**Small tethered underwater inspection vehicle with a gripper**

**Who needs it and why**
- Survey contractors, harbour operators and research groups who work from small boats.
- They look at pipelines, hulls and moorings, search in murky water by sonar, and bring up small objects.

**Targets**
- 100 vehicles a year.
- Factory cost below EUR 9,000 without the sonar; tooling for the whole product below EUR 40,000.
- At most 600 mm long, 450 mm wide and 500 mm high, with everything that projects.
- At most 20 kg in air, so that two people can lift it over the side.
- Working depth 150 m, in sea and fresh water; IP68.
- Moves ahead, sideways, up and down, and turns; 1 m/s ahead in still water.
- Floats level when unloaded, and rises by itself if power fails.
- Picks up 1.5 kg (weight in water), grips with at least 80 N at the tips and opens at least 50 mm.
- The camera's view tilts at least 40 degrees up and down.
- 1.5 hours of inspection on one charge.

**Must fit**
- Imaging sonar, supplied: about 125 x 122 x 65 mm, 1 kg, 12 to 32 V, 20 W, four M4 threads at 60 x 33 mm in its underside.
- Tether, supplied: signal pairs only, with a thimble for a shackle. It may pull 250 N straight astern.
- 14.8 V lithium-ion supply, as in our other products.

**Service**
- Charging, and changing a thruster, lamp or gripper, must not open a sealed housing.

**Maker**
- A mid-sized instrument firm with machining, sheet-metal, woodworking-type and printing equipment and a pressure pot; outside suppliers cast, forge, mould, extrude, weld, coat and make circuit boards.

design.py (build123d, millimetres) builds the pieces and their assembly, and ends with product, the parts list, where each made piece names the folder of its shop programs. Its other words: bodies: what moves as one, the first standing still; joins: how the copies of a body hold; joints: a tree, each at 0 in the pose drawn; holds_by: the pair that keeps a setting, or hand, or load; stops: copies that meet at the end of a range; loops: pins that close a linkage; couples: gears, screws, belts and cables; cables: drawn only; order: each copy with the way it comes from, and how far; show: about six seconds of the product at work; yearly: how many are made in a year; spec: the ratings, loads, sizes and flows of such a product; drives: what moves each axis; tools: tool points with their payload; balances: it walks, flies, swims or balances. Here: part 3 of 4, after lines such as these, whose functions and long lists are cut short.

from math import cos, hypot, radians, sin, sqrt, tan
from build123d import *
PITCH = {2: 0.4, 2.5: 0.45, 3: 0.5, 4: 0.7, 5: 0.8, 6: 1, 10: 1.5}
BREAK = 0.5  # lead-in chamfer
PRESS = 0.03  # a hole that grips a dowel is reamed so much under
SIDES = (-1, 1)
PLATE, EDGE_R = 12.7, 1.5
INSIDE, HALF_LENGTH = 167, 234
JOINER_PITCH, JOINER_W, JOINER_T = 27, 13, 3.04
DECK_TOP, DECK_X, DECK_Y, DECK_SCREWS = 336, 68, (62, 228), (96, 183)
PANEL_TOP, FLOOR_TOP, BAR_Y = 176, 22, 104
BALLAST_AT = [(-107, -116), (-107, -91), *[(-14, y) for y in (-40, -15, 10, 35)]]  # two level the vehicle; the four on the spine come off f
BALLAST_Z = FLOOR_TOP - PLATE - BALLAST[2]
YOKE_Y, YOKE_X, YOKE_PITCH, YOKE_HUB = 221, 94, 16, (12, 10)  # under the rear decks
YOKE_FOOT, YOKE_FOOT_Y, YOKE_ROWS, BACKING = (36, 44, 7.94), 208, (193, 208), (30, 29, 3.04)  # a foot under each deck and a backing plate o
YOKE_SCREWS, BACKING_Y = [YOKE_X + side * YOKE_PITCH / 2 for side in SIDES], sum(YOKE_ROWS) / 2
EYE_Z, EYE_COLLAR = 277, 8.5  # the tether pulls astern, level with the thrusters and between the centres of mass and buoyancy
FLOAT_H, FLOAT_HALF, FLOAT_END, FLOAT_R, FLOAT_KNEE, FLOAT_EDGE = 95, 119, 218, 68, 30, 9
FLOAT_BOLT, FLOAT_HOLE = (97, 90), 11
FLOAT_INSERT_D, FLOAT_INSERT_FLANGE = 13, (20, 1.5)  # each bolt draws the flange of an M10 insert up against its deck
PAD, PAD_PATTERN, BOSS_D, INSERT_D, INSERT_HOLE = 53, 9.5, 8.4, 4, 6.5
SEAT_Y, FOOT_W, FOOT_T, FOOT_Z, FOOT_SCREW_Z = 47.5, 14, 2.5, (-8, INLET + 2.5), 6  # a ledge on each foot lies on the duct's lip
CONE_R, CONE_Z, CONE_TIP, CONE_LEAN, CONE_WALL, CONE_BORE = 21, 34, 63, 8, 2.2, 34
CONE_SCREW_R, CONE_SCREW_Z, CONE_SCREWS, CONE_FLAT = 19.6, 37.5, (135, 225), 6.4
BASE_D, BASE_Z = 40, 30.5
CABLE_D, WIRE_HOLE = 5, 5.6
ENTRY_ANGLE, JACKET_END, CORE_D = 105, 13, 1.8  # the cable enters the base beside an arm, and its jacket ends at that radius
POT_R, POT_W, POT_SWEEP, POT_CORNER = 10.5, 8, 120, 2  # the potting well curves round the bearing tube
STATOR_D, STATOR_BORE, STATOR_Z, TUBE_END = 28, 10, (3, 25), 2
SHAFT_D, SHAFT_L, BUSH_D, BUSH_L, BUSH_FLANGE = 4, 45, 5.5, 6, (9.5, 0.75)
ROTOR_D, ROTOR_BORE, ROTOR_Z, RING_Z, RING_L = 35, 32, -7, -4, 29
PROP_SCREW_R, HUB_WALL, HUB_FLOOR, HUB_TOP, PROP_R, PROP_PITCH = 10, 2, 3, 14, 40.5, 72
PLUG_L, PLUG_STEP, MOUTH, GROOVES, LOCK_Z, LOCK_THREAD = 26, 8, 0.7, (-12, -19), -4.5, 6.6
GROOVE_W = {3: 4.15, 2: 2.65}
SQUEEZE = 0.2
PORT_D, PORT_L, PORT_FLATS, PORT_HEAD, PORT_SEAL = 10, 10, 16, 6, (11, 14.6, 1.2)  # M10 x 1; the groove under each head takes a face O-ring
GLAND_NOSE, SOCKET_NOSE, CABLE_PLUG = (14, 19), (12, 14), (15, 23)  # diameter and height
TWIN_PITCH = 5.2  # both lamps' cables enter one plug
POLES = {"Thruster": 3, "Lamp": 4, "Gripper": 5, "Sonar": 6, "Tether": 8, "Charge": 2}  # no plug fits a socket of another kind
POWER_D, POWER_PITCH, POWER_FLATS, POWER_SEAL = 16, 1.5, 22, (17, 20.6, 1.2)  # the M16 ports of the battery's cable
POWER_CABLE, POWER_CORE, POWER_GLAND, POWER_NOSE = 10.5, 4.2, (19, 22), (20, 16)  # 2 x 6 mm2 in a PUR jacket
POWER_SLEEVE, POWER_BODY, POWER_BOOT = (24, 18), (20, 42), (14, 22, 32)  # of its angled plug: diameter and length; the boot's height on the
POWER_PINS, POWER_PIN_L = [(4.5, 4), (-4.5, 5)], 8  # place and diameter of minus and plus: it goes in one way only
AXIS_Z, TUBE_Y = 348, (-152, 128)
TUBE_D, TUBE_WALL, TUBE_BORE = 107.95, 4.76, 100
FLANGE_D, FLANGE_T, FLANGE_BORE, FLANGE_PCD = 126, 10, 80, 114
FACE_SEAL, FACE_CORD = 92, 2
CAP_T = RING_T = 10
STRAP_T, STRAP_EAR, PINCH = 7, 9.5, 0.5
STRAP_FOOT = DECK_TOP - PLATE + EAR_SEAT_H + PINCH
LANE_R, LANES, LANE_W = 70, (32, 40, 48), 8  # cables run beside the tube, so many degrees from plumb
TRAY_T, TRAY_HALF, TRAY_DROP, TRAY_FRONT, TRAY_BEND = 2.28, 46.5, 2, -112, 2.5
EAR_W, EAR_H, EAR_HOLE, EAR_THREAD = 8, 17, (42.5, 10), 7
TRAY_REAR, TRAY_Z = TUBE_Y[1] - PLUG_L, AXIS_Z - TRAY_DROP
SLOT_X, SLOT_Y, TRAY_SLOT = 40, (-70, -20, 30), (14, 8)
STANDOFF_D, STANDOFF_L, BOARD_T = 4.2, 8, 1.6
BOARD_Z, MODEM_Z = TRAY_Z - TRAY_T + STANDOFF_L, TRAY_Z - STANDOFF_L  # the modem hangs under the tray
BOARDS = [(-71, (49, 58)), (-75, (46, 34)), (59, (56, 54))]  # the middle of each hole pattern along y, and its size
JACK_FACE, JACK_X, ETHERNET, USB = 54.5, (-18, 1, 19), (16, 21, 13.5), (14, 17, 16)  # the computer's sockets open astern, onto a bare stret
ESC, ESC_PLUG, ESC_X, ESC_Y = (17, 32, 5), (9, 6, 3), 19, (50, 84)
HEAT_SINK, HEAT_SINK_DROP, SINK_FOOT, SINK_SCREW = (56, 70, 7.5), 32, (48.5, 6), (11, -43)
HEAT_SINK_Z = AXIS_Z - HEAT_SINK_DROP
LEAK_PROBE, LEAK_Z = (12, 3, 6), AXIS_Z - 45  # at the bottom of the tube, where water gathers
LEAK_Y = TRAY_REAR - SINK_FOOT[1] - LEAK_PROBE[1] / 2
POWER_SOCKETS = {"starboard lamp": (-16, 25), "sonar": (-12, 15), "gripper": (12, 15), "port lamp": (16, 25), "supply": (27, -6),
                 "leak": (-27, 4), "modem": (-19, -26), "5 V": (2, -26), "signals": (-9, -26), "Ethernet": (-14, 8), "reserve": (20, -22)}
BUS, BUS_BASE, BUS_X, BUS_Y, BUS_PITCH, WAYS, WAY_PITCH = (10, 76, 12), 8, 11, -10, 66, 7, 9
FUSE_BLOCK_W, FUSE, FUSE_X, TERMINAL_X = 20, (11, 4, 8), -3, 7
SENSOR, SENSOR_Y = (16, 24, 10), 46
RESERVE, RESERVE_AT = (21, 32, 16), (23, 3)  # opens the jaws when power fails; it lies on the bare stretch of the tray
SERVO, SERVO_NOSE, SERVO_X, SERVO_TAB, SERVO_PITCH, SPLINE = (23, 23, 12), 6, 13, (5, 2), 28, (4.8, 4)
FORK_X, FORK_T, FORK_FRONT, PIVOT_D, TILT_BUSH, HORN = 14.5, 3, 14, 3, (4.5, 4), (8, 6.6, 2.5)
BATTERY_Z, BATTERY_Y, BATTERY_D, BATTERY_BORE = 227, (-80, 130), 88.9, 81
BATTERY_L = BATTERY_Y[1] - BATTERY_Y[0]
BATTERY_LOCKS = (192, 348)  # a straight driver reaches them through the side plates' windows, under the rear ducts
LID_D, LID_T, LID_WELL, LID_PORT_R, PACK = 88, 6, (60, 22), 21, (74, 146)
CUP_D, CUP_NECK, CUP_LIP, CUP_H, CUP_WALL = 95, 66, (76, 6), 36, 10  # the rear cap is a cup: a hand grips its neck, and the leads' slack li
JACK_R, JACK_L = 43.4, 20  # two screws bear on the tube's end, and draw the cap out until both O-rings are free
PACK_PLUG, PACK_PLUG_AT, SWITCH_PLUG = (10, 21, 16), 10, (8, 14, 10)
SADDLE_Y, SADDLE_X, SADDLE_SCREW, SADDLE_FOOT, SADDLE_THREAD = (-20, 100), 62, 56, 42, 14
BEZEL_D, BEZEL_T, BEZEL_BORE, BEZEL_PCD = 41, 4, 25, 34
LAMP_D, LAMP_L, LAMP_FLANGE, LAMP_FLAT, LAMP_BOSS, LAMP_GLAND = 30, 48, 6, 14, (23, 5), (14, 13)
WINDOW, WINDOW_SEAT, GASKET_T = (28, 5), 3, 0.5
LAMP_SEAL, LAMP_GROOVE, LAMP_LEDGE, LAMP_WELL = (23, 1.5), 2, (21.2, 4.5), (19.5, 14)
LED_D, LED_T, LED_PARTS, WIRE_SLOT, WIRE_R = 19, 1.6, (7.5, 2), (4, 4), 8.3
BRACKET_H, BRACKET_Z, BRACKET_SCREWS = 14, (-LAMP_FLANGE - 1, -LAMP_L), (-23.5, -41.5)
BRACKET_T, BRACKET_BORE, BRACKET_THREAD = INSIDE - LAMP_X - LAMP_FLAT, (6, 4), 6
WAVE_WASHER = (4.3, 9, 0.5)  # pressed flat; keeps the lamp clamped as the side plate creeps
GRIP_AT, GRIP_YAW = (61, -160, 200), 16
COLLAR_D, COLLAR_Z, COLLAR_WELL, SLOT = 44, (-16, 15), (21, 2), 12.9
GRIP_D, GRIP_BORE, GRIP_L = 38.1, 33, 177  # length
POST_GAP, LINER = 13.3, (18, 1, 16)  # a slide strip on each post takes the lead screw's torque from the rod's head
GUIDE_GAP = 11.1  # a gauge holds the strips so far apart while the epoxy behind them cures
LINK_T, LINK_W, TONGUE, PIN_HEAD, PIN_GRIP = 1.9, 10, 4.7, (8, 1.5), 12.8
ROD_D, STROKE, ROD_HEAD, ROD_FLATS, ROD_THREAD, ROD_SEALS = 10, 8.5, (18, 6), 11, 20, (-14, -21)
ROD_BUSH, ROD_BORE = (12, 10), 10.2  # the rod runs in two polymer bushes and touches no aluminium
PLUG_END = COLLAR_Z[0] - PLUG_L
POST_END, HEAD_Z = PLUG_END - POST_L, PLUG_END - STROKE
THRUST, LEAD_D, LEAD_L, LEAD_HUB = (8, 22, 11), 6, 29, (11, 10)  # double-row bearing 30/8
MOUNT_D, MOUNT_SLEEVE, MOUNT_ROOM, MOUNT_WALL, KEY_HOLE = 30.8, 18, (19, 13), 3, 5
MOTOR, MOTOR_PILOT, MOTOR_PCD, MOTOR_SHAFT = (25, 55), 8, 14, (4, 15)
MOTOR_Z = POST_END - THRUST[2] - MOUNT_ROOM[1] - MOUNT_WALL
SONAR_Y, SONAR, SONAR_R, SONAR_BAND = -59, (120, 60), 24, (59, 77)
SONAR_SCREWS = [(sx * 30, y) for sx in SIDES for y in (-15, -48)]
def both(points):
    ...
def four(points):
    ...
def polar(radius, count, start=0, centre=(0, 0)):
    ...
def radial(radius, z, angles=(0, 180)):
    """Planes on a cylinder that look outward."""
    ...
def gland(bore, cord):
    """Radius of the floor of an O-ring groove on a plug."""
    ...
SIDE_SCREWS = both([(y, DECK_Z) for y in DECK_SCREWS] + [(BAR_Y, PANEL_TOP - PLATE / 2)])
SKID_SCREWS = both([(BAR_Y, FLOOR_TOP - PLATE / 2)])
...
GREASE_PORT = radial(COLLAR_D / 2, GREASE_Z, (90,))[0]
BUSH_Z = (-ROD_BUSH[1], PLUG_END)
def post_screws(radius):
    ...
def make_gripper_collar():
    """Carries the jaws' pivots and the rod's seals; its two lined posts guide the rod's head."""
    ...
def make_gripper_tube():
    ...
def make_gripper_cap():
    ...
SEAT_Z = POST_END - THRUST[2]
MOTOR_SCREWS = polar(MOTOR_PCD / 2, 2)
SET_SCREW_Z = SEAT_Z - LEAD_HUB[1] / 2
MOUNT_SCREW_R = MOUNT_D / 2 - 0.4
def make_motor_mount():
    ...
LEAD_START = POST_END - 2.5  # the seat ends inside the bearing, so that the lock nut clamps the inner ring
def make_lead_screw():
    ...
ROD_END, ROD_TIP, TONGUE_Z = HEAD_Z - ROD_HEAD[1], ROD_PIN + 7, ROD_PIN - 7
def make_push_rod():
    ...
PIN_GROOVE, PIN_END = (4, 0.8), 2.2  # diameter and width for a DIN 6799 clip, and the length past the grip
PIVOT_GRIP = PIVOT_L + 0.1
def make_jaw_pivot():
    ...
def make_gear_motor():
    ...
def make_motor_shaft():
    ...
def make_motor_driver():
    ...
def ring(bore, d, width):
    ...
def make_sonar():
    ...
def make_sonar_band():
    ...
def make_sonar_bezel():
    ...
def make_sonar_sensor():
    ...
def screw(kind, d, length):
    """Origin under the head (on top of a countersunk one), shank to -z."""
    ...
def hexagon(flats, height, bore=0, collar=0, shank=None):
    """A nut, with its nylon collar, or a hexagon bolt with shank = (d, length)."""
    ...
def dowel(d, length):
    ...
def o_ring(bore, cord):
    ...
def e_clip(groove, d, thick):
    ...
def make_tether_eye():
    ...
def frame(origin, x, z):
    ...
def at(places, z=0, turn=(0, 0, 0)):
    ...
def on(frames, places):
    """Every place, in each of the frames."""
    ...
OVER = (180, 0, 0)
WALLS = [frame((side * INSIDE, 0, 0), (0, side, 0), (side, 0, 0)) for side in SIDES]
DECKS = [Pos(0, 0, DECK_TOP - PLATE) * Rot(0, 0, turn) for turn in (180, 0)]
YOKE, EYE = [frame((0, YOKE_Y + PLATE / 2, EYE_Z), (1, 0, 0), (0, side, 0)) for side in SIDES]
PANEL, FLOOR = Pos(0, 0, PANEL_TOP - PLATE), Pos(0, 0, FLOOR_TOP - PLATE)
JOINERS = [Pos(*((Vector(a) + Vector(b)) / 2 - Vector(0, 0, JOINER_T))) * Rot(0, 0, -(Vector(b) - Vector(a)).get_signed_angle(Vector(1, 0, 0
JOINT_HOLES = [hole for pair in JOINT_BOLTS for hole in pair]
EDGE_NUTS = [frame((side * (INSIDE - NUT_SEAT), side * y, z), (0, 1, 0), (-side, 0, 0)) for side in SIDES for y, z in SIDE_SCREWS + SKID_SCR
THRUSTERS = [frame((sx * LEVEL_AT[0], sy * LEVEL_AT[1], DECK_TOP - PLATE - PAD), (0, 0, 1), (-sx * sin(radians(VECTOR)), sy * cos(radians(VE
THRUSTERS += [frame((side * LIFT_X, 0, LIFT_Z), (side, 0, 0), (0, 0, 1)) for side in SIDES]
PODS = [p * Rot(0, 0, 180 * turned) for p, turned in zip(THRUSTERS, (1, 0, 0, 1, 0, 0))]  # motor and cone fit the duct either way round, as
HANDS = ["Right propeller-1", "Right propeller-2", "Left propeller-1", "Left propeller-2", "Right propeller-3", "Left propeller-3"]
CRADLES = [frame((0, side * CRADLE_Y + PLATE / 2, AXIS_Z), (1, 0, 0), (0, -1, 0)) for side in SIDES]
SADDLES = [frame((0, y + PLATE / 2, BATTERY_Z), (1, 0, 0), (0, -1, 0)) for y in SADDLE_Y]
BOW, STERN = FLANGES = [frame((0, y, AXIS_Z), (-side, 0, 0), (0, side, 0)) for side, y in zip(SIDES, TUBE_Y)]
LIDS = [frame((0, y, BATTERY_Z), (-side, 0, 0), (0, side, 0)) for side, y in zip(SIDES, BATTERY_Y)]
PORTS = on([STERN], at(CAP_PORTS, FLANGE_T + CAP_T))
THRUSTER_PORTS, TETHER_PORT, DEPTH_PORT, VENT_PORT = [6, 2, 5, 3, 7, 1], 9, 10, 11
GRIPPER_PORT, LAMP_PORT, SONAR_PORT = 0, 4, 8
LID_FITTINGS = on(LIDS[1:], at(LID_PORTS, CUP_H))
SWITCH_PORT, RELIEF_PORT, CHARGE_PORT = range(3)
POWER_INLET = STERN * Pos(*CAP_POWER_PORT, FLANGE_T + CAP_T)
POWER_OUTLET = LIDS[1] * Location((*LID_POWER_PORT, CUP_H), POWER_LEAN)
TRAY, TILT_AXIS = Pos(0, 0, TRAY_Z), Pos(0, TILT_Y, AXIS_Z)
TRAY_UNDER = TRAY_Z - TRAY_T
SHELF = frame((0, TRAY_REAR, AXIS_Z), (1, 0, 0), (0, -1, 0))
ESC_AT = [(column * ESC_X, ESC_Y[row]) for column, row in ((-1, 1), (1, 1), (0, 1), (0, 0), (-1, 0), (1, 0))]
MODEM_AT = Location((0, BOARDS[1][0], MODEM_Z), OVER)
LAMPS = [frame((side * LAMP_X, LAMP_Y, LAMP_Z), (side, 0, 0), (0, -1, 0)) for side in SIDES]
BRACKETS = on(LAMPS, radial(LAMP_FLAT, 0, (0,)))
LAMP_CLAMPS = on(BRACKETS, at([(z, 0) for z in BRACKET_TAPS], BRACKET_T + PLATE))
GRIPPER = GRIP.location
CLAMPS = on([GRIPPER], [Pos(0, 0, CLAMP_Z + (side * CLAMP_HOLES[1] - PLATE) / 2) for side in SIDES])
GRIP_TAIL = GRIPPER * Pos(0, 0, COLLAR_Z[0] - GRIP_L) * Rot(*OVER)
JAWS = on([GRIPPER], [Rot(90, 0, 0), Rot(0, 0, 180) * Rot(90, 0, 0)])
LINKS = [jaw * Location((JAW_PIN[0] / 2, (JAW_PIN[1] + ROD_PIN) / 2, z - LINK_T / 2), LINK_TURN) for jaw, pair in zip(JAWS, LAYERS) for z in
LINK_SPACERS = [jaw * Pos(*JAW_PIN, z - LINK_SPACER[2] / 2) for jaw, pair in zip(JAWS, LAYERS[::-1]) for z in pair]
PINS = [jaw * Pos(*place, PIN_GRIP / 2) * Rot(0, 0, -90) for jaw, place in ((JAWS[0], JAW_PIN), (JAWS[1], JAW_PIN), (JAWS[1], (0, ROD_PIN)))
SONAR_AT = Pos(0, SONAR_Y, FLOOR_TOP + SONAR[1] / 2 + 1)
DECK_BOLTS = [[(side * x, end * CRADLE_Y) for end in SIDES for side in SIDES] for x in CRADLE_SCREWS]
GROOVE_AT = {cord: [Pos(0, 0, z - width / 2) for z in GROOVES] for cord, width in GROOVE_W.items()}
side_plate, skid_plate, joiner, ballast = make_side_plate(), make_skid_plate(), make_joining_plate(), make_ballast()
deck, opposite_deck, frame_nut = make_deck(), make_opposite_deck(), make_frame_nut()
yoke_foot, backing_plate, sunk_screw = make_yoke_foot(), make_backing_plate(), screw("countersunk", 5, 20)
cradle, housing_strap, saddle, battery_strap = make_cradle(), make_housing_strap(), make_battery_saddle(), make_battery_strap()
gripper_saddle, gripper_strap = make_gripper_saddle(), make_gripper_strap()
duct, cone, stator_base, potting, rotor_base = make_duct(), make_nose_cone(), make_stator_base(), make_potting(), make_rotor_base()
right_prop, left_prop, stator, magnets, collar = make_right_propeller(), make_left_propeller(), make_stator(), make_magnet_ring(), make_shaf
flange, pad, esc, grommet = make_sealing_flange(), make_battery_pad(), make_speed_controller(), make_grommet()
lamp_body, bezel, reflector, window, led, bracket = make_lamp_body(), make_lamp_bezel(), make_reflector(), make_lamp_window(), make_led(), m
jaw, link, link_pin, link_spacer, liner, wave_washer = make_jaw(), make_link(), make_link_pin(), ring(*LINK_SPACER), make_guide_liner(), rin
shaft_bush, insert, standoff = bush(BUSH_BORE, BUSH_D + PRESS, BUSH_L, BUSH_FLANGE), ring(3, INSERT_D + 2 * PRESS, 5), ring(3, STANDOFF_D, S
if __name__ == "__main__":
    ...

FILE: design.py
    short_insert, shaft, pivot, pin_clip = ring(3, INSERT_D + 2 * PRESS, 4), dowel(SHAFT_D, SHAFT_L), make_jaw_pivot(), e_clip(PIN_GROOVE[0], 9, 0.7)
    penetrator, lamp_penetrator, thruster_socket, thruster_plug = fitting(*GLAND_NOSE, CABLE_D), fitting(*LAMP_GLAND, CABLE_D), bulkhead_socket("Thruster"), screwed_plug("Thruster")
    gasket, rod_bush, jack_screw = ring(BEZEL_BORE, WINDOW[0], GASKET_T), ring(ROD_D + 0.03, ROD_BUSH[0] + PRESS, ROD_BUSH[1]), screw("cap", 4, JACK_L)
    m5_lock_nut, float_insert = hexagon(8, 4.7, 5, 6.2), bush(10, FLOAT_INSERT_D + 2 * PRESS, PLATE, FLOAT_INSERT_FLANGE)
    float_bolt, blanking_plug = hexagon(16, 6.4, shank=(10, 110)), screwed_plug()
    button = {size: screw("button", *size) for size in ((5, 30), (5, 25), (5, 20), (4, 25), (4, 20), (3, 18), (3, 8), (3, 6), (3, 5), (2.5, 10), (2.5, 5))}
    cap = {size: screw("cap", *size) for size in ((5, 35), (4, 20), (3, 16), (3, 12), (3, 10), (3, 8), (2.5, 6))}
    mount_screw = screw("countersunk", 3, 8)
    tapping = {size: screw("pan", *size) for size in ((2.9, 9.5), (2.2, 6.5))}
    collar_screw, small_standoff, spacer = screw("set", 2.5, 3), ring(2.5, STANDOFF_D, STANDOFF_L), make_controller_spacer()
    tube_seal, face_seal, lid_seal = o_ring(2 * gland(TUBE_BORE, 3), 3), o_ring(FACE_SEAL, FACE_CORD), o_ring(2 * gland(BATTERY_BORE, 3), 3)
    grip_seal, rod_seal, lamp_seal = o_ring(2 * gland(GRIP_BORE, 2), 2), o_ring(9.5, 2), o_ring(*LAMP_SEAL)
    assembly = Compound(children=[
        *[p * side_plate for p in WALLS],  # Side plate
        *[p * skid_plate for p in WALLS],  # Skid plate
        *[p * deck for p in DECKS],  # Deck
        *[p * opposite_deck for p in DECKS],  # Opposite deck
        PANEL * make_bottom_panel(),  # Bottom panel-1
        FLOOR * make_skid_floor(),  # Skid floor-1
        *[p * button[5, 30] for p in on(WALLS, at(SIDE_SCREWS + SKID_SCREWS, PLATE))],  # Frame screw
        *[p * frame_nut for p in EDGE_NUTS],  # Frame nut
        *[p * joiner for p in on(WALLS, JOINERS)],  # Joining plate
        *[p * button[5, 25] for p in on(WALLS, at(JOINT_HOLES, PLATE))],  # Joining screw
        *[p * m5_lock_nut for p in on(WALLS, at(JOINT_HOLES, -JOINER_T, OVER))],  # Joining nut
        Pos(0, 0, DECK_TOP) * make_float(),  # Float-1
        *[p * float_bolt for p in at(four([FLOAT_BOLT]), DECK_TOP + FLOAT_H)],  # Float bolt
        *[p * float_insert for p in at(four([FLOAT_BOLT]), DECK_TOP - PLATE, OVER)],  # Float insert
        *[p * ballast for p in at(BALLAST_AT, BALLAST_Z)],  # Ballast
        *[p * button[5, 20] for p in at(BALLAST_BOLTS[:2 * len(BALLAST_AT)], FLOOR_TOP)],  # Ballast bolt
        YOKE * make_tether_yoke(),  # Tether yoke-1
        *[p * yoke_foot for p in at(both([(YOKE_X, YOKE_FOOT_Y)]), EYE_Z + YOKE_TOP)],  # Yoke foot
        *[p * sunk_screw for p in at(both([(x, YOKE_Y) for x in YOKE_SCREWS]), DECK_TOP - PLATE)],  # Yoke foot screw
        *[p * backing_plate for p in at(both([(YOKE_X, BACKING_Y)]), DECK_TOP)],  # Backing plate
        *[p * button[5, 25] for p in at(both(YOKE_BOLTS), DECK_TOP + BACKING[2])],  # Yoke screw
        EYE * make_tether_eye(),  # Tether eye-1
        YOKE * Pos(0, 0, PLATE) * ring(6.4, 18, 1.6),  # Tether eye washer-1
        YOKE * Pos(0, 0, PLATE + 1.6) * screw("button", 6, 22),  # Tether eye screw-1
        *[p * cradle for p in CRADLES],  # Cradle
        *[p * button[5, 25] for p in at(DECK_BOLTS[1], DECK_TOP)],  # Cradle screw
        *[p * housing_strap for p in CRADLES],  # Housing strap
        *[p * cap[5, 35] for p in at(DECK_BOLTS[0], STRAP_FOOT + STRAP_EAR)],  # Housing strap screw
        *[p * saddle for p in SADDLES],  # Battery saddle
        *[p * button[4, 25] for p in at(SADDLE_BOLTS, PANEL_TOP - PLATE, OVER)],  # Saddle screw
        *[p * battery_strap for p in SADDLES],  # Battery strap
        *[p * cap[4, 20] for p in at(both([(SADDLE_SCREW, y) for y in SADDLE_Y]), BATTERY_Z + PINCH + STRAP_EAR)],  # Battery strap screw
        *[p * gripper_saddle for p in CLAMPS],  # Gripper saddle
        *[p * button[4, 25] for p in at(CLAMP_BOLTS, PANEL_TOP - PLATE, OVER)],  # Gripper saddle screw
        *[p * gripper_strap for p in CLAMPS],  # Gripper strap
        *[p * cap[4, 20] for p in at(CLAMP_BOLTS, GRIP_AT[2] + PINCH + STRAP_EAR)],  # Gripper strap screw
        *[p * duct for p in THRUSTERS],  # Duct
        *[p * Pos(0, 0, -5) * insert for p in on(THRUSTERS, PAD_BOSSES)],  # Pad insert
        *[p * Pos(0, 0, -4) * short_insert for p in on(THRUSTERS, FOOT_SEATS)],  # Foot insert
        *[p * Pos(0, 0, PLATE) * button[3, 18] for p in on(THRUSTERS, PAD_BOSSES)],  # Thruster screw
        *[p * cone for p in PODS],  # Nose cone
        *[p * Pos(0, 0, FOOT_T + 0.03) * button[3, 6] for p in on(THRUSTERS, FOOT_SEATS)],  # Foot screw

        *[p * Pos(0, 0, 0.03) * button[3, 8] for p in on(PODS, CONE_SEATS)],  # Cone screw
        *[p * stator_base for p in PODS],  # Stator base
        *[p * shaft_bush for p in on(THRUSTERS, [Pos(0, 0, CONE_Z), Location((0, 0, TUBE_END), OVER)])],  # Shaft bush
        *[p * stator for p in THRUSTERS],  # Stator
        *[p * potting for p in PODS],  # Potting
        *[p * rotor_base for p in THRUSTERS],  # Rotor base
        *[p * Pos(0, 0, RING_Z) * magnets for p in THRUSTERS],  # Magnet ring
        *[p * Pos(0, 0, ROTOR_Z + 2) * shaft for p in THRUSTERS],  # Rotor shaft
        *[p * Location((0, 0, CONE_SCREW_Z), (0, 0, CONE_SCREWS[1])) * collar for p in PODS],  # Shaft collar
        *[p * collar_screw for p in on(PODS, radial(SHAFT_D / 2 + 3, CONE_SCREW_Z, CONE_SCREWS[1:]))],  # Collar screw
        *[p * right_prop for p, hand in zip(THRUSTERS, HANDS) if "Right" in hand],  # Right propeller
        *[p * left_prop for p, hand in zip(THRUSTERS, HANDS) if "Left" in hand],  # Left propeller
        *[p * button[3, 8] for p in on(THRUSTERS, at(polar(PROP_SCREW_R, 2), ROTOR_Z - HUB_FLOOR, OVER))],  # Propeller screw
        BOW * make_electronics_tube(),  # Electronics tube-1
        *[p * flange for p in FLANGES],  # Sealing flange
        *[p * tube_seal for p in on(FLANGES, GROOVE_AT[3])],  # Tube seal
        *[p * Pos(0, 0, FLANGE_T - FACE_CORD * (0.5 - SQUEEZE)) * face_seal for p in FLANGES],  # Face seal
        *[p * button[3, 8] for p in on(FLANGES, radial(TUBE_D / 2, LOCK_Z))],  # Flange lock screw
        BOW * Pos(0, 0, FLANGE_T) * make_dome(),  # Dome-1
        BOW * Pos(0, 0, FLANGE_T) * make_dome_ring(),  # Dome ring-1
        STERN * Pos(0, 0, FLANGE_T) * make_rear_cap(),  # Rear cap-1
        *[p * cap[3, 16] for p in on(FLANGES, at(FLANGE_BOLTS, FLANGE_T + CAP_T))],  # Cap screw
        *[PORTS[k] * thruster_socket for k in THRUSTER_PORTS],  # Thruster socket
        PORTS[LAMP_PORT] * bulkhead_socket("Lamp"),  # Lamp socket-1
        PORTS[GRIPPER_PORT] * bulkhead_socket("Gripper"),  # Gripper socket-1
        PORTS[SONAR_PORT] * bulkhead_socket("Sonar"),  # Sonar socket-1
        *[PORTS[k] * Pos(0, 0, PORT_HEAD) * thruster_plug for k in THRUSTER_PORTS],  # Thruster plug
        PORTS[LAMP_PORT] * Pos(0, 0, PORT_HEAD) * screwed_plug("Lamp", 2),  # Lamp plug-1
        PORTS[GRIPPER_PORT] * Pos(0, 0, PORT_HEAD) * screwed_plug("Gripper"),  # Gripper plug-1
        PORTS[SONAR_PORT] * Pos(0, 0, PORT_HEAD) * screwed_plug("Sonar"),  # Sonar plug-1
        POWER_INLET * fitting(*POWER_GLAND, POWER_CABLE, POWER_PORT),  # Power penetrator-1
        PORTS[VENT_PORT] * fitting(11, 14),  # Vent plug-1
        PORTS[TETHER_PORT] * bulkhead_socket("Tether"),  # Tether socket-1
        PORTS[DEPTH_PORT] * fitting(9, 9),  # Depth sensor-1
        TRAY * make_tray(),  # Tray-1
        *[frame((x, TRAY_REAR - TRAY_T, AXIS_Z + z), (1, 0, 0), (0, -1, 0)) * cap[3, 8] for x, z in both([EAR_HOLE])],  # Tray screw
        *[p * standoff for p in at(STANDOFFS[4:8], TRAY_Z, OVER) + at(STANDOFFS[8:], TRAY_UNDER)],  # Standoff
        *[p * button[3, 5] for p in at(STANDOFFS[4:8], MODEM_Z - BOARD_T, OVER) + at(STANDOFFS[8:], BOARD_Z + BOARD_T)],  # Board screw
        *[p * small_standoff for p in at(STANDOFFS[:4], TRAY_UNDER)],  # Computer standoff
        *[p * spacer for p in at(STANDOFFS[:4], BOARD_Z + BOARD_T)],  # Controller spacer
        *[p * button[2.5, 5] for p in at(STANDOFFS[:4], BOARD_Z + 2 * BOARD_T + HEADER_H)],  # Controller screw
        Pos(0, BOARDS[0][0], BOARD_Z) * make_computer(),  # Computer-1
        Pos(0, BOARDS[0][0], BOARD_Z + BOARD_T + HEADER_H) * make_flight_controller(),  # Flight controller-1
        MODEM_AT * make_modem(),  # Tether modem-1
        Pos(0, BOARDS[2][0], BOARD_Z) * make_power_board(),  # Power board-1
        Pos(*RESERVE_AT, TRAY_Z) * make_reserve_battery(),  # Reserve battery-1
        SHELF * make_heat_sink(),  # Heat sink-1
        *[p * cap[3, 12] for p in on([SHELF], at(both([SINK_SCREW]), SINK_FOOT[1]))],  # Heat sink screw
        *[p * esc for p in at(ESC_AT, HEAT_SINK_Z)],  # Speed controller
        Pos(BUS_X, SENSOR_Y, TRAY_UNDER) * make_power_sensor(),  # Power sensor-1
        Pos(BUS_X, BUS_Y, TRAY_UNDER) * make_fuse_block(),  # Fuse block-1
        Pos(-BUS_X, BUS_Y, TRAY_UNDER) * make_bus_bar(),  # Bus bar-1
        Pos(-BUS_X, BUS_Y, TRAY_UNDER) * make_bus_base(),  # Bus bar base-1
        *[p * grommet for p in at(TRAY_SLOTS, TRAY_Z)],  # Grommet
        *[p * button[3, 8] for p in at(BUS_SCREWS, TRAY_Z)],  # Bus bar screw
        Pos(0, LEAK_Y, LEAK_Z) * make_leak_probe(),  # Leak probe-1
        TILT_AXIS * make_camera_bulkhead(),  # Camera bulkhead-1
        *[frame((x, TRAY_FRONT + TRAY_T, AXIS_Z + z), (1, 0, 0), (0, 1, 0)) * tapping[2.9, 9.5] for x, z in both([EAR_HOLE])],  # Bulkhead screw
        TILT_AXIS * make_servo(),  # Tilt servo-1
        TILT_AXIS * make_servo_spline(),  # Tilt servo spline-1
        *[p * Pos(0, 0, SERVO_TAB[1]) * tapping[2.2, 6.5] for p in on([TILT_AXIS], SERVO_SCREWS)],  # Servo screw
        TILT_AXIS * make_servo_horn(),  # Servo horn-1
        TILT_AXIS * make_camera_cradle(),  # Camera cradle-1
        TILT_AXIS * Plane.YZ.offset(FORK_X + FORK_T).location * screw("cap", 2, 6),  # Spline screw-1
        TILT_AXIS * Plane.YZ.offset(POST_X - TILT_BUSH[1]).location * ring(PIVOT_D + 0.05, *TILT_BUSH),  # Tilt bush-1
        TILT_AXIS * Plane.YZ.offset(-FORK_X - 8).location * dowel(PIVOT_D, 8),  # Tilt pin-1
        TILT_AXIS * make_camera(),  # Camera-1
        *[p * Pos(0, 0, BOARD_T) * tapping[2.2, 6.5] for p in on([TILT_AXIS], CAMERA_SCREWS)],  # Camera screw
        LIDS[0] * make_battery_tube(),  # Battery tube-1
        LIDS[0] * make_battery_front_cap(),  # Battery front cap-1
        LIDS[1] * make_battery_rear_cap(),  # Battery rear cap-1
        *[p * lid_seal for p in on(LIDS, GROOVE_AT[3])],  # Battery seal
        *[p * button[3, 8] for p in on(LIDS, radial(BATTERY_D / 2, LOCK_Z, BATTERY_LOCKS))],  # Battery lock screw
        *[p * jack_screw for p in on(LIDS[1:], at(JACK_SCREWS, JACK_L))],  # Jacking screw
        LIDS[1] * Pos(0, 0, -BATTERY_L / 2) * make_battery_pack(),  # Battery pack-1
        *[p * Pos(0, 0, -PLUG_L - PAD_T) * pad for p in LIDS],  # Battery pad
        POWER_OUTLET * make_power_socket(),  # Power socket-1
        POWER_OUTLET * Pos(0, 0, PORT_HEAD) * make_power_plug(),  # Power plug-1
        LID_FITTINGS[SWITCH_PORT] * fitting(14, 20),  # Main switch-1
        LID_FITTINGS[RELIEF_PORT] * fitting(13, 16),  # Relief valve-1
        LID_FITTINGS[CHARGE_PORT] * bulkhead_socket("Charge"),  # Charge socket-1
        *[p * Pos(0, 0, PORT_HEAD) * blanking_plug for p in (LID_FITTINGS[CHARGE_PORT], PORTS[TETHER_PORT])],  # Blanking plug
        *[p * lamp_body for p in LAMPS],  # Lamp body
        *[p * Pos(0, 0, -LAMP_WELL[1]) * led for p in LAMPS],  # LED
        *[p * reflector for p in LAMPS],  # Reflector
        *[p * Pos(0, 0, SEAL_FLOOR + LAMP_SEAL[1] / 2) * lamp_seal for p in LAMPS],  # Lamp seal
        *[p * Pos(0, 0, -WINDOW_SEAT) * window for p in LAMPS],  # Lamp window
        *[p * Pos(0, 0, WINDOW_FACE) * gasket for p in LAMPS],  # Window gasket
        *[p * bezel for p in LAMPS],  # Lamp bezel
        *[p * button[2.5, 10] for p in on(LAMPS, at(BEZEL_SCREWS, BEZEL_T))],  # Bezel screw
        *[p * Location((0, 0, LAMP_END), OVER) * lamp_penetrator for p in LAMPS],  # Lamp penetrator
        *[p * bracket for p in BRACKETS],  # Lamp bracket
        *[p * cap[3, 10] for p in on(BRACKETS, at([(z, 0) for z in BRACKET_SCREWS], BRACKET_T - BRACKET_BORE[1]))],  # Bracket screw
        *[p * wave_washer for p in LAMP_CLAMPS],  # Lamp washer
        *[p * Pos(0, 0, WAVE_WASHER[2]) * button[4, 20] for p in LAMP_CLAMPS],  # Lamp screw
        GRIPPER * make_gripper_collar(),  # Gripper collar-1
        GRIPPER * Pos(0, 0, COLLAR_Z[0]) * make_gripper_tube(),  # Gripper tube-1
        GRIP_TAIL * make_gripper_cap(),  # Gripper cap-1
        *[p * grip_seal for p in on([GRIPPER * Pos(0, 0, COLLAR_Z[0]), GRIP_TAIL], GROOVE_AT[2])],  # Gripper seal
        *[p * button[3, 8] for p in on([GRIPPER * Pos(0, 0, COLLAR_Z[0]), GRIP_TAIL], radial(GRIP_D / 2, LOCK_Z))],  # Gripper lock screw
        GRIP_TAIL * Pos(0, 0, LID_T) * penetrator,  # Gripper penetrator-1
        *[GRIPPER * Pos(0, 0, z - GROOVE_W[2] / 2) * rod_seal for z in ROD_SEALS],  # Rod seal
        *[GRIPPER * Pos(0, 0, z) * rod_bush for z in BUSH_Z],  # Rod bush
        *[GRIPPER * Pos(0, side * (GUIDE_GAP + LINER[1]) / 2, PLUG_END) * liner for side in SIDES],  # Guide liner
        GRIPPER * GREASE_PORT.location * button[3, 6],  # Grease screw-1
        GRIPPER * make_push_rod(),  # Push rod-1
        GRIPPER * make_lead_screw(),  # Lead screw-1
        GRIPPER * Pos(0, 0, SEAT_Z) * ring(THRUST[0], 12, THRUST[2]),  # Thrust bearing inner ring-1
        GRIPPER * Pos(0, 0, SEAT_Z) * ring(12.1, *THRUST[1:]),  # Thrust bearing outer ring-1
        GRIPPER * Pos(0, 0, POST_END) * hexagon(10, 5.2, LEAD_D, 7),  # Lead screw nut-1
        GRIPPER * radial(MOTOR_SHAFT[0] / 2 + 3.5, SET_SCREW_Z, (90,))[0].location * screw("set", 4, 4),  # Lead screw set screw-1
        GRIPPER * make_motor_mount(),  # Motor mount-1
        *[p * mount_screw for p in on([GRIPPER], post_screws(MOUNT_SCREW_R))],  # Mount screw
        GRIPPER * Pos(0, 0, MOTOR_Z) * make_gear_motor(),  # Gripper motor-1
        GRIPPER * Pos(0, 0, MOTOR_Z) * make_motor_shaft(),  # Gripper motor shaft-1
        *[p * cap[2.5, 6] for p in on([GRIPPER], at(MOTOR_SCREWS, MOTOR_Z + MOUNT_WALL))],  # Motor screw
        GRIPPER * Pos(0, 0, MOTOR_Z - MOTOR[1]) * make_motor_driver(),  # Gripper driver-1
        *[p * jaw for p in JAWS],  # Jaw
        *[p * pivot for p in on([GRIPPER], PIVOTS)],  # Jaw pivot
        *[p * Pos(0, 0, -PIVOT_GRIP - 0.75) * pin_clip for p in on([GRIPPER], PIVOTS)],  # Pivot clip
        *[p * link for p in LINKS],  # Link
        *[p * link_spacer for p in LINK_SPACERS],  # Link spacer
        *[p * link_pin for p in PINS],  # Link pin
        *[p * Pos(0, 0, -PIN_GRIP - 0.75) * pin_clip for p in PINS],  # Pin clip
        SONAR_AT * make_sonar(),  # Sonar-1
        SONAR_AT * make_sonar_band(),  # Sonar band-1
        SONAR_AT * make_sonar_bezel(),  # Sonar bezel-1
        SONAR_AT * make_sonar_sensor(),  # Sonar sensor cap-1
        *[p * button[4, 20] for p in at(SONAR_BOLTS, FLOOR_TOP - PLATE, OVER)],  # Sonar screw
    ])


# ---- The product
def made(name, material, finish):
    return {name: {"folder": name.lower().replace(" ", "_"), "material": material, "finish": finish}}


def thread(d, start, end, male=False, pitch=None):
    return {"male": male, "d": d, "pitch": pitch or PITCH[d], "from": list(start), "to": list(end)}


def bought(name, what, material, finish, grams=None, threads=None):
    return {name: {"bought": what, "material": material, "finish": finish} | ({"grams": grams} if grams else {}) | ({"threads": threads} if threads else {})}


PORT_THREAD = [thread(PORT_D, (0, 0, 0), (0, 0, 1 - PORT_L), True, 1)]
SOCKET_THREADS = PORT_THREAD + [thread(SOCKET_NOSE[0], (0, 0, PORT_HEAD), (0, 0, SOCKET_NOSE[1]), True, 1)]
SLEEVE_THREAD = [thread(SOCKET_NOSE[0], (0, 0, 0), (0, 0, CONTACT_FACE), False, 1)]
POWER_THREAD = [thread(POWER_D, (0, 0, 0), (0, 0, 1 - PORT_L), True, POWER_PITCH)]
ALLOY, STAINLESS, BLACK, RED, BLUE = "aluminium 6061-T6", "stainless steel 316", "#1c1c1e anodised aluminium", "#9c1f35 anodised aluminium", "#4a86dc plastic"
MADE = {
    ("HDPE", "#2b2b2e plastic"): ["Side plate", "Skid plate", "Deck", "Opposite deck", "Bottom panel", "Skid floor"],
    ("foam", "#f5c400 paint"): ["Float"],  # closed-cell polyurethane of 0.29 g/cm3, good for 200 m, which makes the vehicle 0.9 kg heavier than light foam
    (STAINLESS, "stainless steel"): ["Frame nut", "Ballast", "Push rod", "Link pin", "Jaw pivot"],
    ("acetal (POM)", "black plastic"): ["Battery saddle", "Battery strap", "Gripper saddle", "Gripper strap", "Housing strap"],
    ("PC", "black plastic"): ["Duct"],
    ("PBT-GF30", BLUE): ["Nose cone"],  # glass-filled, so that the motor does not rock on its two arms
    ("PA12", "black plastic"): ["Right propeller", "Left propeller", "Camera bulkhead", "Camera cradle"],
    (ALLOY, "aluminium"): ["Stator base", "Rotor base", "Lamp bezel", "Reflector", "Motor mount", "Heat sink"],
    (ALLOY, BLACK): ["Cradle", "Tether yoke", "Yoke foot", "Backing plate", "Electronics tube", "Sealing flange", "Dome ring", "Rear cap", "Battery tube", "Battery front cap", "Battery rear cap",
                     "Joining plate", "Lamp body", "Lamp bracket", "Gripper tube", "Jaw", "Link"],
    (ALLOY, RED): ["Gripper collar", "Gripper cap"],
    ("aluminium 5052-H32", "aluminium"): ["Tray"],
    ("phosphor bronze", "bronze"): ["Lead screw"],  # runs dry of water, in lithium grease with MoS2
    ("FR4", "green"): ["Power board"],
}
# All A4 stainless. Screws without a lock nut go in with threadlocker, which also keeps sea water out of their aluminium threads; in and beside polycarbonate,
# which it crazes, they have a nylon patch instead. The battery's lock and jacking screws have a nylon patch and go in with anti-corrosion paste
# Frame screws are drawn up to 0.6 N m: 600 N, which is 13 MPa on the HDPE under the head and 6 under the nut.
FASTENERS = {
    "ISO7380 M6x22": ["Tether eye screw"], "ISO7380 M5x30": ["Frame screw"], "ISO7380 M5x25": ["Joining screw", "Cradle screw", "Yoke screw"], "ISO7380 M5x20": ["Ballast bolt"],
    "ISO7380 M4x25": ["Saddle screw", "Gripper saddle screw"], "ISO7380 M4x20": ["Lamp screw", "Sonar screw"],
    "ISO7380 M3x18": ["Thruster screw"], "ISO7380 M3x6": ["Foot screw", "Grease screw"], "ISO7380 M3x5": ["Board screw"], "ISO7380 M2.5x5": ["Controller screw"],
    "ISO7380 M3x8": ["Cone screw", "Propeller screw", "Flange lock screw", "Battery lock screw", "Gripper lock screw", "Bus bar screw"],
    "ISO4762 M5x35": ["Housing strap screw"], "ISO4762 M4x20": ["Battery strap screw", "Gripper strap screw", "Jacking screw"], "ISO4762 M3x16": ["Cap screw"], "ISO4762 M3x12": ["Heat sink screw"],
    "ISO4762 M3x10": ["Bracket screw"], "ISO4762 M3x8": ["Tray screw"], "ISO7380 M2.5x10": ["Bezel screw"], "ISO4762 M2.5x6": ["Motor screw"], "ISO4762 M2x6": ["Spline screw"],
    "ISO10642 M5x20": ["Yoke foot screw"], "ISO10642 M3x8": ["Mount screw"], "ISO4026 M2.5x3": ["Collar screw"], "ISO4026 M4x4": ["Lead screw set screw"],
    "TAPPING 2.9x9.5": ["Bulkhead screw"], "TAPPING 2.2x6.5": ["Servo screw", "Camera screw"],
    "ISO7040 M5": ["Joining nut"], "ISO7040 M6": ["Lead screw nut"], "large washer DIN 9021 M6": ["Tether eye washer"],
    "DIN137 M4": ["Lamp washer"], "STANDOFF M3x8": ["Standoff"], "STANDOFF M2.5x8": ["Computer standoff"],
    "ISO2338 4x45": ["Rotor shaft"], "ISO2338 3x8": ["Tilt pin"], "DIN6799 4": ["Pin clip", "Pivot clip"],
}
SEALS = {"Tube seal": "95x3", "Face seal": "92x2", "Battery seal": "76x3", "Gripper seal": "29.5x2", "Rod seal": "9.5x2", "Lamp seal": "23x1.5"}
THRUSTER_MOTOR = "frameless flooded outrunner motor 2818, 12 magnets, 14.8 V 250 W"
GEAR_MOTOR = "planetary gear motor 25 mm, 36:1, 12 V 225 rpm, 0.74 N m, 6 A at stall"
TILT_SERVO = "metal-gear micro servo 5 V, 0.25 N m"
THRUST_BEARING = "double-row angular contact ball bearing 30/8-2RS, 8 x 22 x 11"
SONAR_UNIT = "multibeam imaging sonar 1.2 MHz, 130 degrees, 12 to 32 V 20 W"
BUS_UNIT = "terminal bus bar on an insulating base, 7 ways, 100 A"
BUS_THREADS = [thread(3, (0, y, 0), (0, y, 1 - BUS_BASE)) for y in (-BUS_PITCH / 2, BUS_PITCH / 2)]
GLAND = "cable penetrator M10 x 1 with compression seal and face O-ring"
BULKHEAD = "sealed bulkhead socket M10 x 1 with face O-ring and leads, keyed"
SCREWED_PLUG = "sealed cable plug with O-ring and fluted screw sleeve M12 x 1, keyed"
AMPS = {"Thruster": 20, "Lamp": 5, "Gripper": 8, "Sonar": 5, "Tether": 2, "Charge": 12}
UNITS = [
    ("Float bolt", "nylon hexagon bolt M10 x 110", "PA6", "white plastic", 11, [thread(10, (0, 0, 0), (0, 0, -110), True)]),
    ("Float insert", "knurled flanged press-in insert M10, A4", STAINLESS, "stainless steel", None, [thread(10, (0, 0, FLOAT_INSERT_FLANGE[1]), (0, 0, -PLATE))]),
    ("Tether eye", "eye nut DIN 582 M6, A4", STAINLESS, "stainless steel", 48, [thread(6, (0, 0, 0), (0, 0, EYE_COLLAR))]),
    ("Pad insert", "knurled brass heat-set insert M3 x 5", "brass", "brass", None, [thread(3, (0, 0, 5), (0, 0, 0))]),
    ("Foot insert", "knurled brass heat-set insert M3 x 4", "brass", "brass", None, [thread(3, (0, 0, 4), (0, 0, 0))]),
    ("Shaft bush", "flanged polymer plain bearing 4 x 5.5 x 6", "acetal (POM)", "grey plastic"),
    ("Stator", THRUSTER_MOTOR, "epoxy-coated steel and copper", "dark green paint", 72),
    ("Potting", "two-part marine potting epoxy, 3 ml", "epoxy resin", "black plastic", 3),
    ("Magnet ring", THRUSTER_MOTOR, "epoxy-coated steel and NdFeB", "black paint", 50),
    ("Shaft collar", "shaft collar DIN 705, 4 mm, A4", STAINLESS, "stainless steel", None, [thread(2.5, (4, 0, 0), (2, 0, 0))]),
    ("Dome", "optical dome port 90 mm, 4.5 mm wall", "acrylic", "clear", 85),
    ("Lamp penetrator", GLAND, "aluminium", "#3f86e0 anodised aluminium", 7, PORT_THREAD),
    ("Gripper penetrator", GLAND, "aluminium", RED, 10, PORT_THREAD),
    ("Power penetrator", "cable penetrator M16 x 1.5 with compression seal for 10.5 mm PUR cable and face O-ring", "aluminium", RED, 18, POWER_THREAD),
    ("Power socket", "sealed bulkhead socket M16 x 1.5 with face O-ring and leads, water-blocked, polarised, 2 poles 80 A", "aluminium", RED, 28,
     POWER_THREAD + [thread(POWER_NOSE[0], (0, 0, PORT_HEAD), (0, 0, POWER_NOSE[1]), True, 1)]),
    ("Power plug", "sealed angled plug moulded on PUR cable, with O-ring and fluted screw sleeve M20 x 1, polarised, 2 poles 80 A", "TPU", "black plastic", 26,
     [thread(POWER_NOSE[0], (0, 0, 0), (0, 0, POWER_NOSE[1] - PORT_HEAD + BREAK), False, 1)]),
    *[(f"{kind} socket", f"{BULKHEAD}, {poles} poles {AMPS[kind]} A", "aluminium", BLACK if kind in ("Tether", "Charge") else RED, 9, SOCKET_THREADS) for kind, poles in POLES.items()],
    *[(f"{kind} plug", f"{SCREWED_PLUG}, {POLES[kind]} poles {AMPS[kind]} A", "TPU", "black plastic", 6, SLEEVE_THREAD) for kind in ("Thruster", "Lamp", "Gripper", "Sonar")],
    ("Blanking plug", "blanking plug with O-ring and fluted screw sleeve M12 x 1", "TPU", "black plastic", 4, SLEEVE_THREAD),
    ("Vent plug", "vent and vacuum test plug M10 x 1 with O-rings", "aluminium", BLACK, 8, PORT_THREAD),
    ("Relief valve", "pressure relief valve M10 x 1 with O-rings, opens outward at 0.5 bar, with hand vent and vacuum test port", "aluminium", BLACK, 10, PORT_THREAD),
    ("Depth sensor", "pressure and temperature sensor 30 bar M10 x 1, 3.3 V", "aluminium", BLACK, 8, PORT_THREAD),
    ("Main switch", "sealed rotary switch M10 x 1, 24 V 5 A", "aluminium", RED, 14, PORT_THREAD),
    ("Computer", "single-board computer 5 V 7 W", "FR4", "green plastic", 50),
    ("Flight controller", "flight controller with gyroscope, accelerometer, compass and battery monitor input, 5 V 1 W", "FR4", "#1d3f8f plastic", 25),
    ("Controller spacer", "hexagon spacer M2.5 x 11, male and female", "brass", "brass", None, [thread(2.5, (0, 0, 0), (0, 0, -6), True), thread(2.5, (0, 0, HEADER_H), (0, 0, HEADER_H - 6))]),
    ("Tether modem", "power-line modem with 3-port Ethernet switch, 7 to 28 V 3 W", "FR4", "#1d3f8f plastic", 35),
    ("Speed controller", "reversing brushless speed controller 7 to 26 V 30 A", "FR4", "#1d3f8f plastic", 16),
    ("Power sensor", "power sense module, Hall current sensor 120 A and voltage divider 25 V, 3.3 V outputs", "FR4", "black plastic", 14),
    ("Fuse block", "mini blade fuse block, 7 ways, 100 A, with six 20 A fuses and one of 15 A", "PA6-GF30", "black plastic", 45, BUS_THREADS),
    ("Bus bar", BUS_UNIT, "brass", "brass", 22),
    ("Bus bar base", BUS_UNIT, "PA6-GF30", "black plastic", 8, BUS_THREADS),
    ("Grommet", "oval rubber grommet for a 14 x 8 slot", "rubber NBR", "black rubber"),
    ("Leak probe", "adhesive leak probe", "felt", "white", 1),
    ("Tilt servo", TILT_SERVO, "ABS", "black plastic", 12),
    ("Tilt servo spline", TILT_SERVO, "brass", "brass", 1, [thread(2, (SERVO_X + SPLINE[1] - 1, 0, 0), (SERVO_X + SPLINE[1] - 7, 0, 0))]),
    ("Servo horn", "single-arm servo horn, splined 4.8 mm, 20 teeth", "PA6-GF30", "white plastic"),
    ("Tilt bush", "bronze plain bearing 3 x 4.5 x 4", "phosphor bronze", "bronze"),
    ("Camera", "1080p low-light USB camera module 5 V 1 W", "FR4", "black plastic", 17),
    ("Battery pack", "lithium-ion battery pack 14.8 V 18 Ah with balancing protection board, thermistor, 80 A fuse, switch and charge inputs and XT90 socket", "PVC", "#2a55b0 plastic", 1150),
    ("Battery pad", "foam end cushion for a 74 mm battery pack", "foam", "black foam", 3),
    ("Reserve battery", "lithium-polymer battery 11.1 V 250 mAh, 5 A, with protection board and leads", "PVC", "#2a55b0 plastic", 24),
    ("LED", "COB LED module on aluminium board with current regulator, 12 to 17 V 10 W", "aluminium", "#f2e53a plastic", 3),
    ("Lamp window", "borosilicate glass disc 28 x 5", "glass", "clear", 7),
    ("Window gasket", "flat rubber gasket 25 x 28 x 0.5", "rubber NBR", "black rubber"),
    ("Rod bush", "polymer plain bearing 10 x 12 x 10", "acetal (POM)", "grey plastic"),
    ("Guide liner", "bronze-backed PTFE slide strip 18 x 16 x 1", "phosphor bronze", "bronze"),
    ("Link spacer", "polymer thrust washer 5 x 10 x 2", "acetal (POM)", "black plastic"),
    ("Thrust bearing inner ring", THRUST_BEARING, "bearing steel", "steel", 6),
    ("Thrust bearing outer ring", THRUST_BEARING, "bearing steel", "steel", 14),
    ("Gripper motor", GEAR_MOTOR, "steel", "steel", 118, [thread(2.5, (*p, 0), (*p, -5)) for p in MOTOR_SCREWS]),
    ("Gripper motor shaft", GEAR_MOTOR, "steel", "steel", 2),
    ("Gripper driver", "brushed motor driver 9 to 18 V 6 A with servo input, adjustable current cut-out and automatic retry", "FR4", "green plastic", 5),
    ("Sonar", SONAR_UNIT, "anodised aluminium", "#1e1e21 plastic", 965, [thread(4, (x, y, -SONAR[1] / 2 - 1), (x, y, 9 - SONAR[1] / 2)) for x, y in SONAR_SCREWS]),
    ("Sonar band", SONAR_UNIT, "TPU", "#10a9dc plastic", 7),
    ("Sonar bezel", SONAR_UNIT, "TPU", "#10a9dc plastic", 2),
    ("Sonar sensor cap", SONAR_UNIT, STAINLESS, "stainless steel", 3),
]
PIECES = {}
for (material, finish), names in MADE.items():
    for name in names:
        PIECES |= made(name, material, finish)
for standard, names in FASTENERS.items():
    for name in names:
        PIECES |= bought(name, standard, STAINLESS, "stainless steel")
for name, size in SEALS.items():
    PIECES |= bought(name, f"ORING {size}", "rubber NBR", "black rubber")
for unit in UNITS:
    PIECES |= bought(*unit)
PIECES["Push rod"]["threads"] = [thread(LEAD_D, (0, 0, ROD_END), (0, 0, ROD_END + ROD_THREAD))]
PIECES["Lead screw"]["threads"] = [thread(LEAD_D, (0, 0, LEAD_START + LEAD_L), (0, 0, LEAD_START + 1.5), True)]


def spot(place, x=0, y=0, z=0):
    return (place * Pos(x, y, z)).position


def way(place, x=0, y=0, z=0):
    return [round(v, 5) for v in spot(place, x, y, z) - place.position]


def some(name, count, unit=0):
    """The copies of a piece that belong to one unit."""
    return [f"{name}-{unit * count + k + 1}" for k in range(count)]


def wire(d, corners, finish="black rubber", moving=(), bend=3.2):
    """A cable along straight runs, with bends of radius bend * d, or tighter where the runs are too short; its first points may lie on moving bodies."""
    points = [Vector(c) for c in corners]
    runs = [b - a for a, b in zip(points, points[1:])]
    turns = [0, *(tan(radians(a.get_angle(b) / 2)) for a, b in zip(runs, runs[1:])), 0]
    room = [0.99 * run.length / (a + b + 1e-9) for run, a, b in zip(runs, turns, turns[1:])]
    through = [(points[0], runs[0])]
    for k in range(1, len(runs)):
        reach = min(bend * d, room[k - 1], room[k]) * turns[k]
        if reach > 0.01:
            through += [(points[k] - runs[k - 1].normalized() * reach, runs[k - 1]), (points[k] + runs[k].normalized() * reach, runs[k])]
    through.append((points[-1], runs[-1]))
    return {"d": d, "finish": finish, "through": [[moving[k] if k < len(moving) else "frame", [round(v, 2) for v in p], [round(v, 3) for v in run.normalized()]] for k, (p, run) in enumerate(through)]}


def to_plug(port, turn_y, beside=0):
    """From behind the rear cap into one of its plugs, as far as the pins."""
    x, _, z = PORTS[port].position
    return [(x + beside, y, z) for y in (turn_y, *[spot(PORTS[port], z=height).Y for height in (PORT_HEAD + CABLE_PLUG[1], PORT_HEAD + CABLE_END)])]


def from_port(port, y, beside=0):
    """From a fitting in the rear cap, straight ahead as far as y."""
    x, start, z = spot(PORTS[port], z=1 - PORT_L)
    return [(x + beside, start, z), (x + beside, y, z)]


def lane(k, side, *ys):
    return [(side * LANE_R * sin(radians(LANES[k])), y, AXIS_Z - LANE_R * cos(radians(LANES[k]))) for y in ys]

def drop(place, z, top):
    """Down from the height z onto a socket."""
    return [(*place, z), (*place, top)]


def down_slot(side, row, offset, top, under):
    """Through one of the tray's grommets."""
    return drop((side * SLOT_X, SLOT_Y[row] + offset), top, under)


def to_modem(name, side, offset, top):
    """Down through the tray, and from below into one of the modem's sockets."""
    x, y, z = spot(MODEM_AT, *MODEM_SOCKETS[name], BOARD_T + MODEM_SOCKET[2])
    return down_slot(side, 1, offset, top, z - 8) + drop((x, y), z - 8, z)


BOARD_TOP, ESC_TOP, BUS_UNDER = BOARD_Z + BOARD_T, HEAT_SINK_Z + ESC[2], TRAY_UNDER - BUS[2]
CONTROLLER_TOP = BOARD_TOP + HEADER_H + BOARD_T
SOCKET = {name: (x, y + BOARDS[2][0]) for name, (x, y) in POWER_SOCKETS.items()}
SERVO_ROW, AUX_ROW, AUX_TOP = BOARDS[0][0] - 20, BOARDS[0][0] + 19, CONTROLLER_TOP + 5  # the flight controller's two rows of sockets
WALL_RUN, MOTOR_RUN = INSIDE - 6, 335.5
THRUSTER_TURN, LAMP_TURN, PAYLOAD_TURN = 193, 200, 206  # the cables turn toward their plugs one behind the other, ahead of the yoke
PHASE_LANES = [(12, 94), (9, 94), (9, 108)]  # each core's radius in the well, and the angle after which it dives
LAMP_NAMES = ["starboard lamp", "port lamp"]


def thruster_cable(k):
    side = SIDES[k % 2]

    def out(radius, z=BASE_Z):
        return spot(PODS[k], *polar(radius, 1, ENTRY_ANGLE)[0], z)

    outside = [
        [out(58), *lane(0, side, -115, THRUSTER_TURN)],
        [out(37), out(37, 52), (side * 20, THRUSTER_TURN, 282)],
        [out(27), out(52.5, 36), out(52.5, -64), *lane(1, side, 42, THRUSTER_TURN)],
    ][k // 2]
    return wire(CABLE_D, [out(JACKET_END), *outside, *to_plug(THRUSTER_PORTS[k], THRUSTER_TURN)])


def winding_leads(k):
    """The cable's three 1 mm2 cores: from the jacket's end round the potting well, where each is spliced to a lead of the stator, and down to the winding."""
    entry, leads = PODS[k] * Rot(0, 0, ENTRY_ANGLE), []
    for (beside, above), (radius, dive), colour in zip(polar(0.58 * CORE_D, 3, 180), PHASE_LANES, ("blue", "green", "white")):
        z = BASE_Z + above
        corners = [(JACKET_END, beside, z), (POT_R - 1.5, beside, z), (*polar(radius, 1, -POT_SWEEP / 2)[0], z), (*polar(radius, 1, -dive)[0], z), (*polar(radius, 1, -dive - 30)[0], STATOR_Z[1])]
        leads.append(wire(CORE_D, [spot(entry, *corner) for corner in corners], f"{colour} rubber"))
    return leads


def motor_lead(k):
    """From a thruster's socket to its speed controller."""
    x, y = ESC_AT[k]
    lanes = [*[[(x, 113)]] * 3, [(4.5, 108), (4.5, 90), (x, 78)], *[[(side * 29, 108), (side * 29, 92), (x, 78)] for side in SIDES]][k]
    return wire(3.5, [*from_port(THRUSTER_PORTS[k], 132), *[(*p, MOTOR_RUN) for p in lanes], *drop((x, y + ESC_PLUG_Y), MOTOR_RUN, ESC_TOP + ESC_PLUG[2])], "blue rubber")


def terminal(bar, way_number, z):
    """Up from the height z to a fused way (+1) or to a way of the minus bar (-1)."""
    y = BUS_Y + (way_number - WAYS // 2) * WAY_PITCH
    return drop((BUS_X + TERMINAL_X, y), z, TRAY_UNDER - BUS_BASE) if bar > 0 else drop((-BUS_X, y), z, BUS_UNDER)


def controller_leads(k):
    """Plus from its fuse, minus from the bus bar, and the signal from the flight controller."""
    side, (x, y), row = SIDES[k % 2], ESC_AT[k], k // 2
    beside, run = 6.5 if y == ESC_Y[1] else 3, ESC_TOP + 8
    power = [wire(2.5, [*drop((x + bar * beside, y - 9), run, ESC_TOP)[::-1], (x + bar * beside, 30, run), *terminal(bar, k, 311 + 2 * k)], finish) for bar, finish in ((1, "red rubber"), (-1, "black rubber"))]
    edge, z, start = side * (TRAY_HALF - 3), run + 3, (x, y - 3 + 2 * row)
    signal = [*drop(start, z, ESC_TOP)[::-1], (edge, start[1], z), (edge, 20, z + 7 - 1.5 * row), (edge, SLOT_Y[0] + 12, z + 7 - 1.5 * row), *down_slot(side, 0, 2 * row - 2, 371, z + 7 - 1.5 * row)[::-1],
              *drop((side * (8 + 4 * row), SERVO_ROW), 379, CONTROLLER_TOP + 6)]
    return [*power, wire(1.2, signal, "white rubber")]


def lamp_leads(k):
    """Its cable, which slides down the float's notch and so follows the lamp's swing; the cores under the LED; the lead inside the housing."""
    side, wall, lamp, name, floor = SIDES[k], SIDES[k] * WALL_RUN, LAMPS[k], LAMP_NAMES[k], -LAMP_WELL[1] - WIRE_SLOT[1]
    outside = [spot(lamp, z=floor - 2), spot(lamp, z=LAMP_END - 26), (wall, -112, 380), (wall, -46, 380), (wall, -46, 305), (side * 105, -59, 305), *lane(2, side, -59, LAMP_TURN)]
    cores = [wire(1, [spot(lamp, 0, pole * r, z) for r, z in ((1, floor - 2), (1, floor + 2), (WIRE_R, floor + 2), (WIRE_R, LED_T - LAMP_WELL[1]))], finish, [name] * 6)
             for pole, finish in ((1, "red rubber"), (-1, "black rubber"))]
    return [wire(CABLE_D, outside + to_plug(LAMP_PORT, LAMP_TURN, side * TWIN_PITCH / 2), moving=[name] * 4), *cores,
            wire(2.5, [*from_port(LAMP_PORT, 130, side * 1.3), (side * 20, 130, 345), (side * 20, 130, 378), (SOCKET[name][0], 100, 378), *drop(SOCKET[name], 378, BOARD_TOP)])]


def coil(start, top, end, radius, angles, heights):
    """Slack inside the battery's rear cap: up from a plug on the pack, round the cap's axis and into a fitting."""
    count = round((angles[1] - angles[0]) / 55)
    turns = [(*polar(radius, 1, angles[0] + (angles[1] - angles[0]) * k / count)[0], heights[0] + (heights[1] - heights[0]) * (k + 1) / (count + 2)) for k in range(count + 1)]
    corners = [(*start, top - PLUG_L - PAD_T), (*start, heights[0]), *turns, (*end, heights[1]), (*end, CUP_H + 1 - PORT_L)]
    return [spot(LIDS[1], *corner) for corner in corners]


def battery_core(k):
    """A lead of the power socket, in the dry. Its coil lets the cap come 80 mm off, so that fingers reach the pack's plugs."""
    contact = (LID_PORT_R, POWER_PINS[k][0])
    slack = coil(polar(LID_PORT_R, 1, PACK_PLUG_AT - 15 * SIDES[k])[0], PACK_PLUG[2], contact, *[(21.5, (100, 310), (-1, 6)), (28, (60, 290), (5, 13))][k])
    return wire(CABLE_D, slack, ("black rubber", "red rubber")[k])


def power_cable():
    """The jacketed cable from the battery's plug through its penetrator, and its two cores inside the housing."""
    start, inside = spot(POWER_OUTLET, z=PORT_HEAD + POWER_BOOT[2]), spot(POWER_INLET, z=1 - PORT_L)
    minus, plus = [[(side * x, y, inside.Z) for x, y in ((POWER_CORE / 2, inside.Y), (POWER_CORE / 2, 132), (BUS_X, 112))] for side in SIDES]
    return [wire(POWER_CABLE, [start, (inside.X, start.Y, inside.Z), inside]),
            wire(POWER_CORE, [*plus, (BUS_X, SENSOR_Y + SENSOR[1] / 2, inside.Z)], "red rubber"),
            wire(POWER_CORE, [*minus, (-BUS_X, 60, inside.Z), *[(-BUS_X, y, BUS_UNDER + 2) for y in (40, BUS_Y + BUS[1] / 2)]])]


def cap_leads(side, port, start):
    """Both leads of the main switch or of the charge socket, coiled side by side."""
    bearing = Vector(LID_PORTS[port]).normalized()
    return [wire(2, coil((-1.2 * side * pole, -3.5 * side), SWITCH_PLUG[2], tuple(bearing * (LID_PORT_R + 1.1 * pole))[:2], 12 + 1.1 * pole, (start, start + 530), (-13, 18)), finish)
            for pole, finish in ((1, "red rubber"), (-1, "black rubber"))]


def board_feed(bar):
    x, y = SOCKET["supply"]
    return wire(2.5, terminal(bar, WAYS - 1, 323.5)[::-1] + down_slot(1, 2, 1.5 * bar - 2, 368, 323.5)[::-1] + drop((x, y + 2 * bar), 368, BOARD_TOP), "red rubber" if bar > 0 else "black rubber")


def from_board(name, z):
    return drop(SOCKET[name], z, BOARD_TOP)[::-1]


def from_jack(k, plug_size, y):
    """Astern out of a plug on the computer, as far as y."""
    return [(JACK_X[k], at_y, BOARD_TOP + JACK_Z) for at_y in (BOARDS[0][0] + JACK_FACE + plug_size[1], y)]
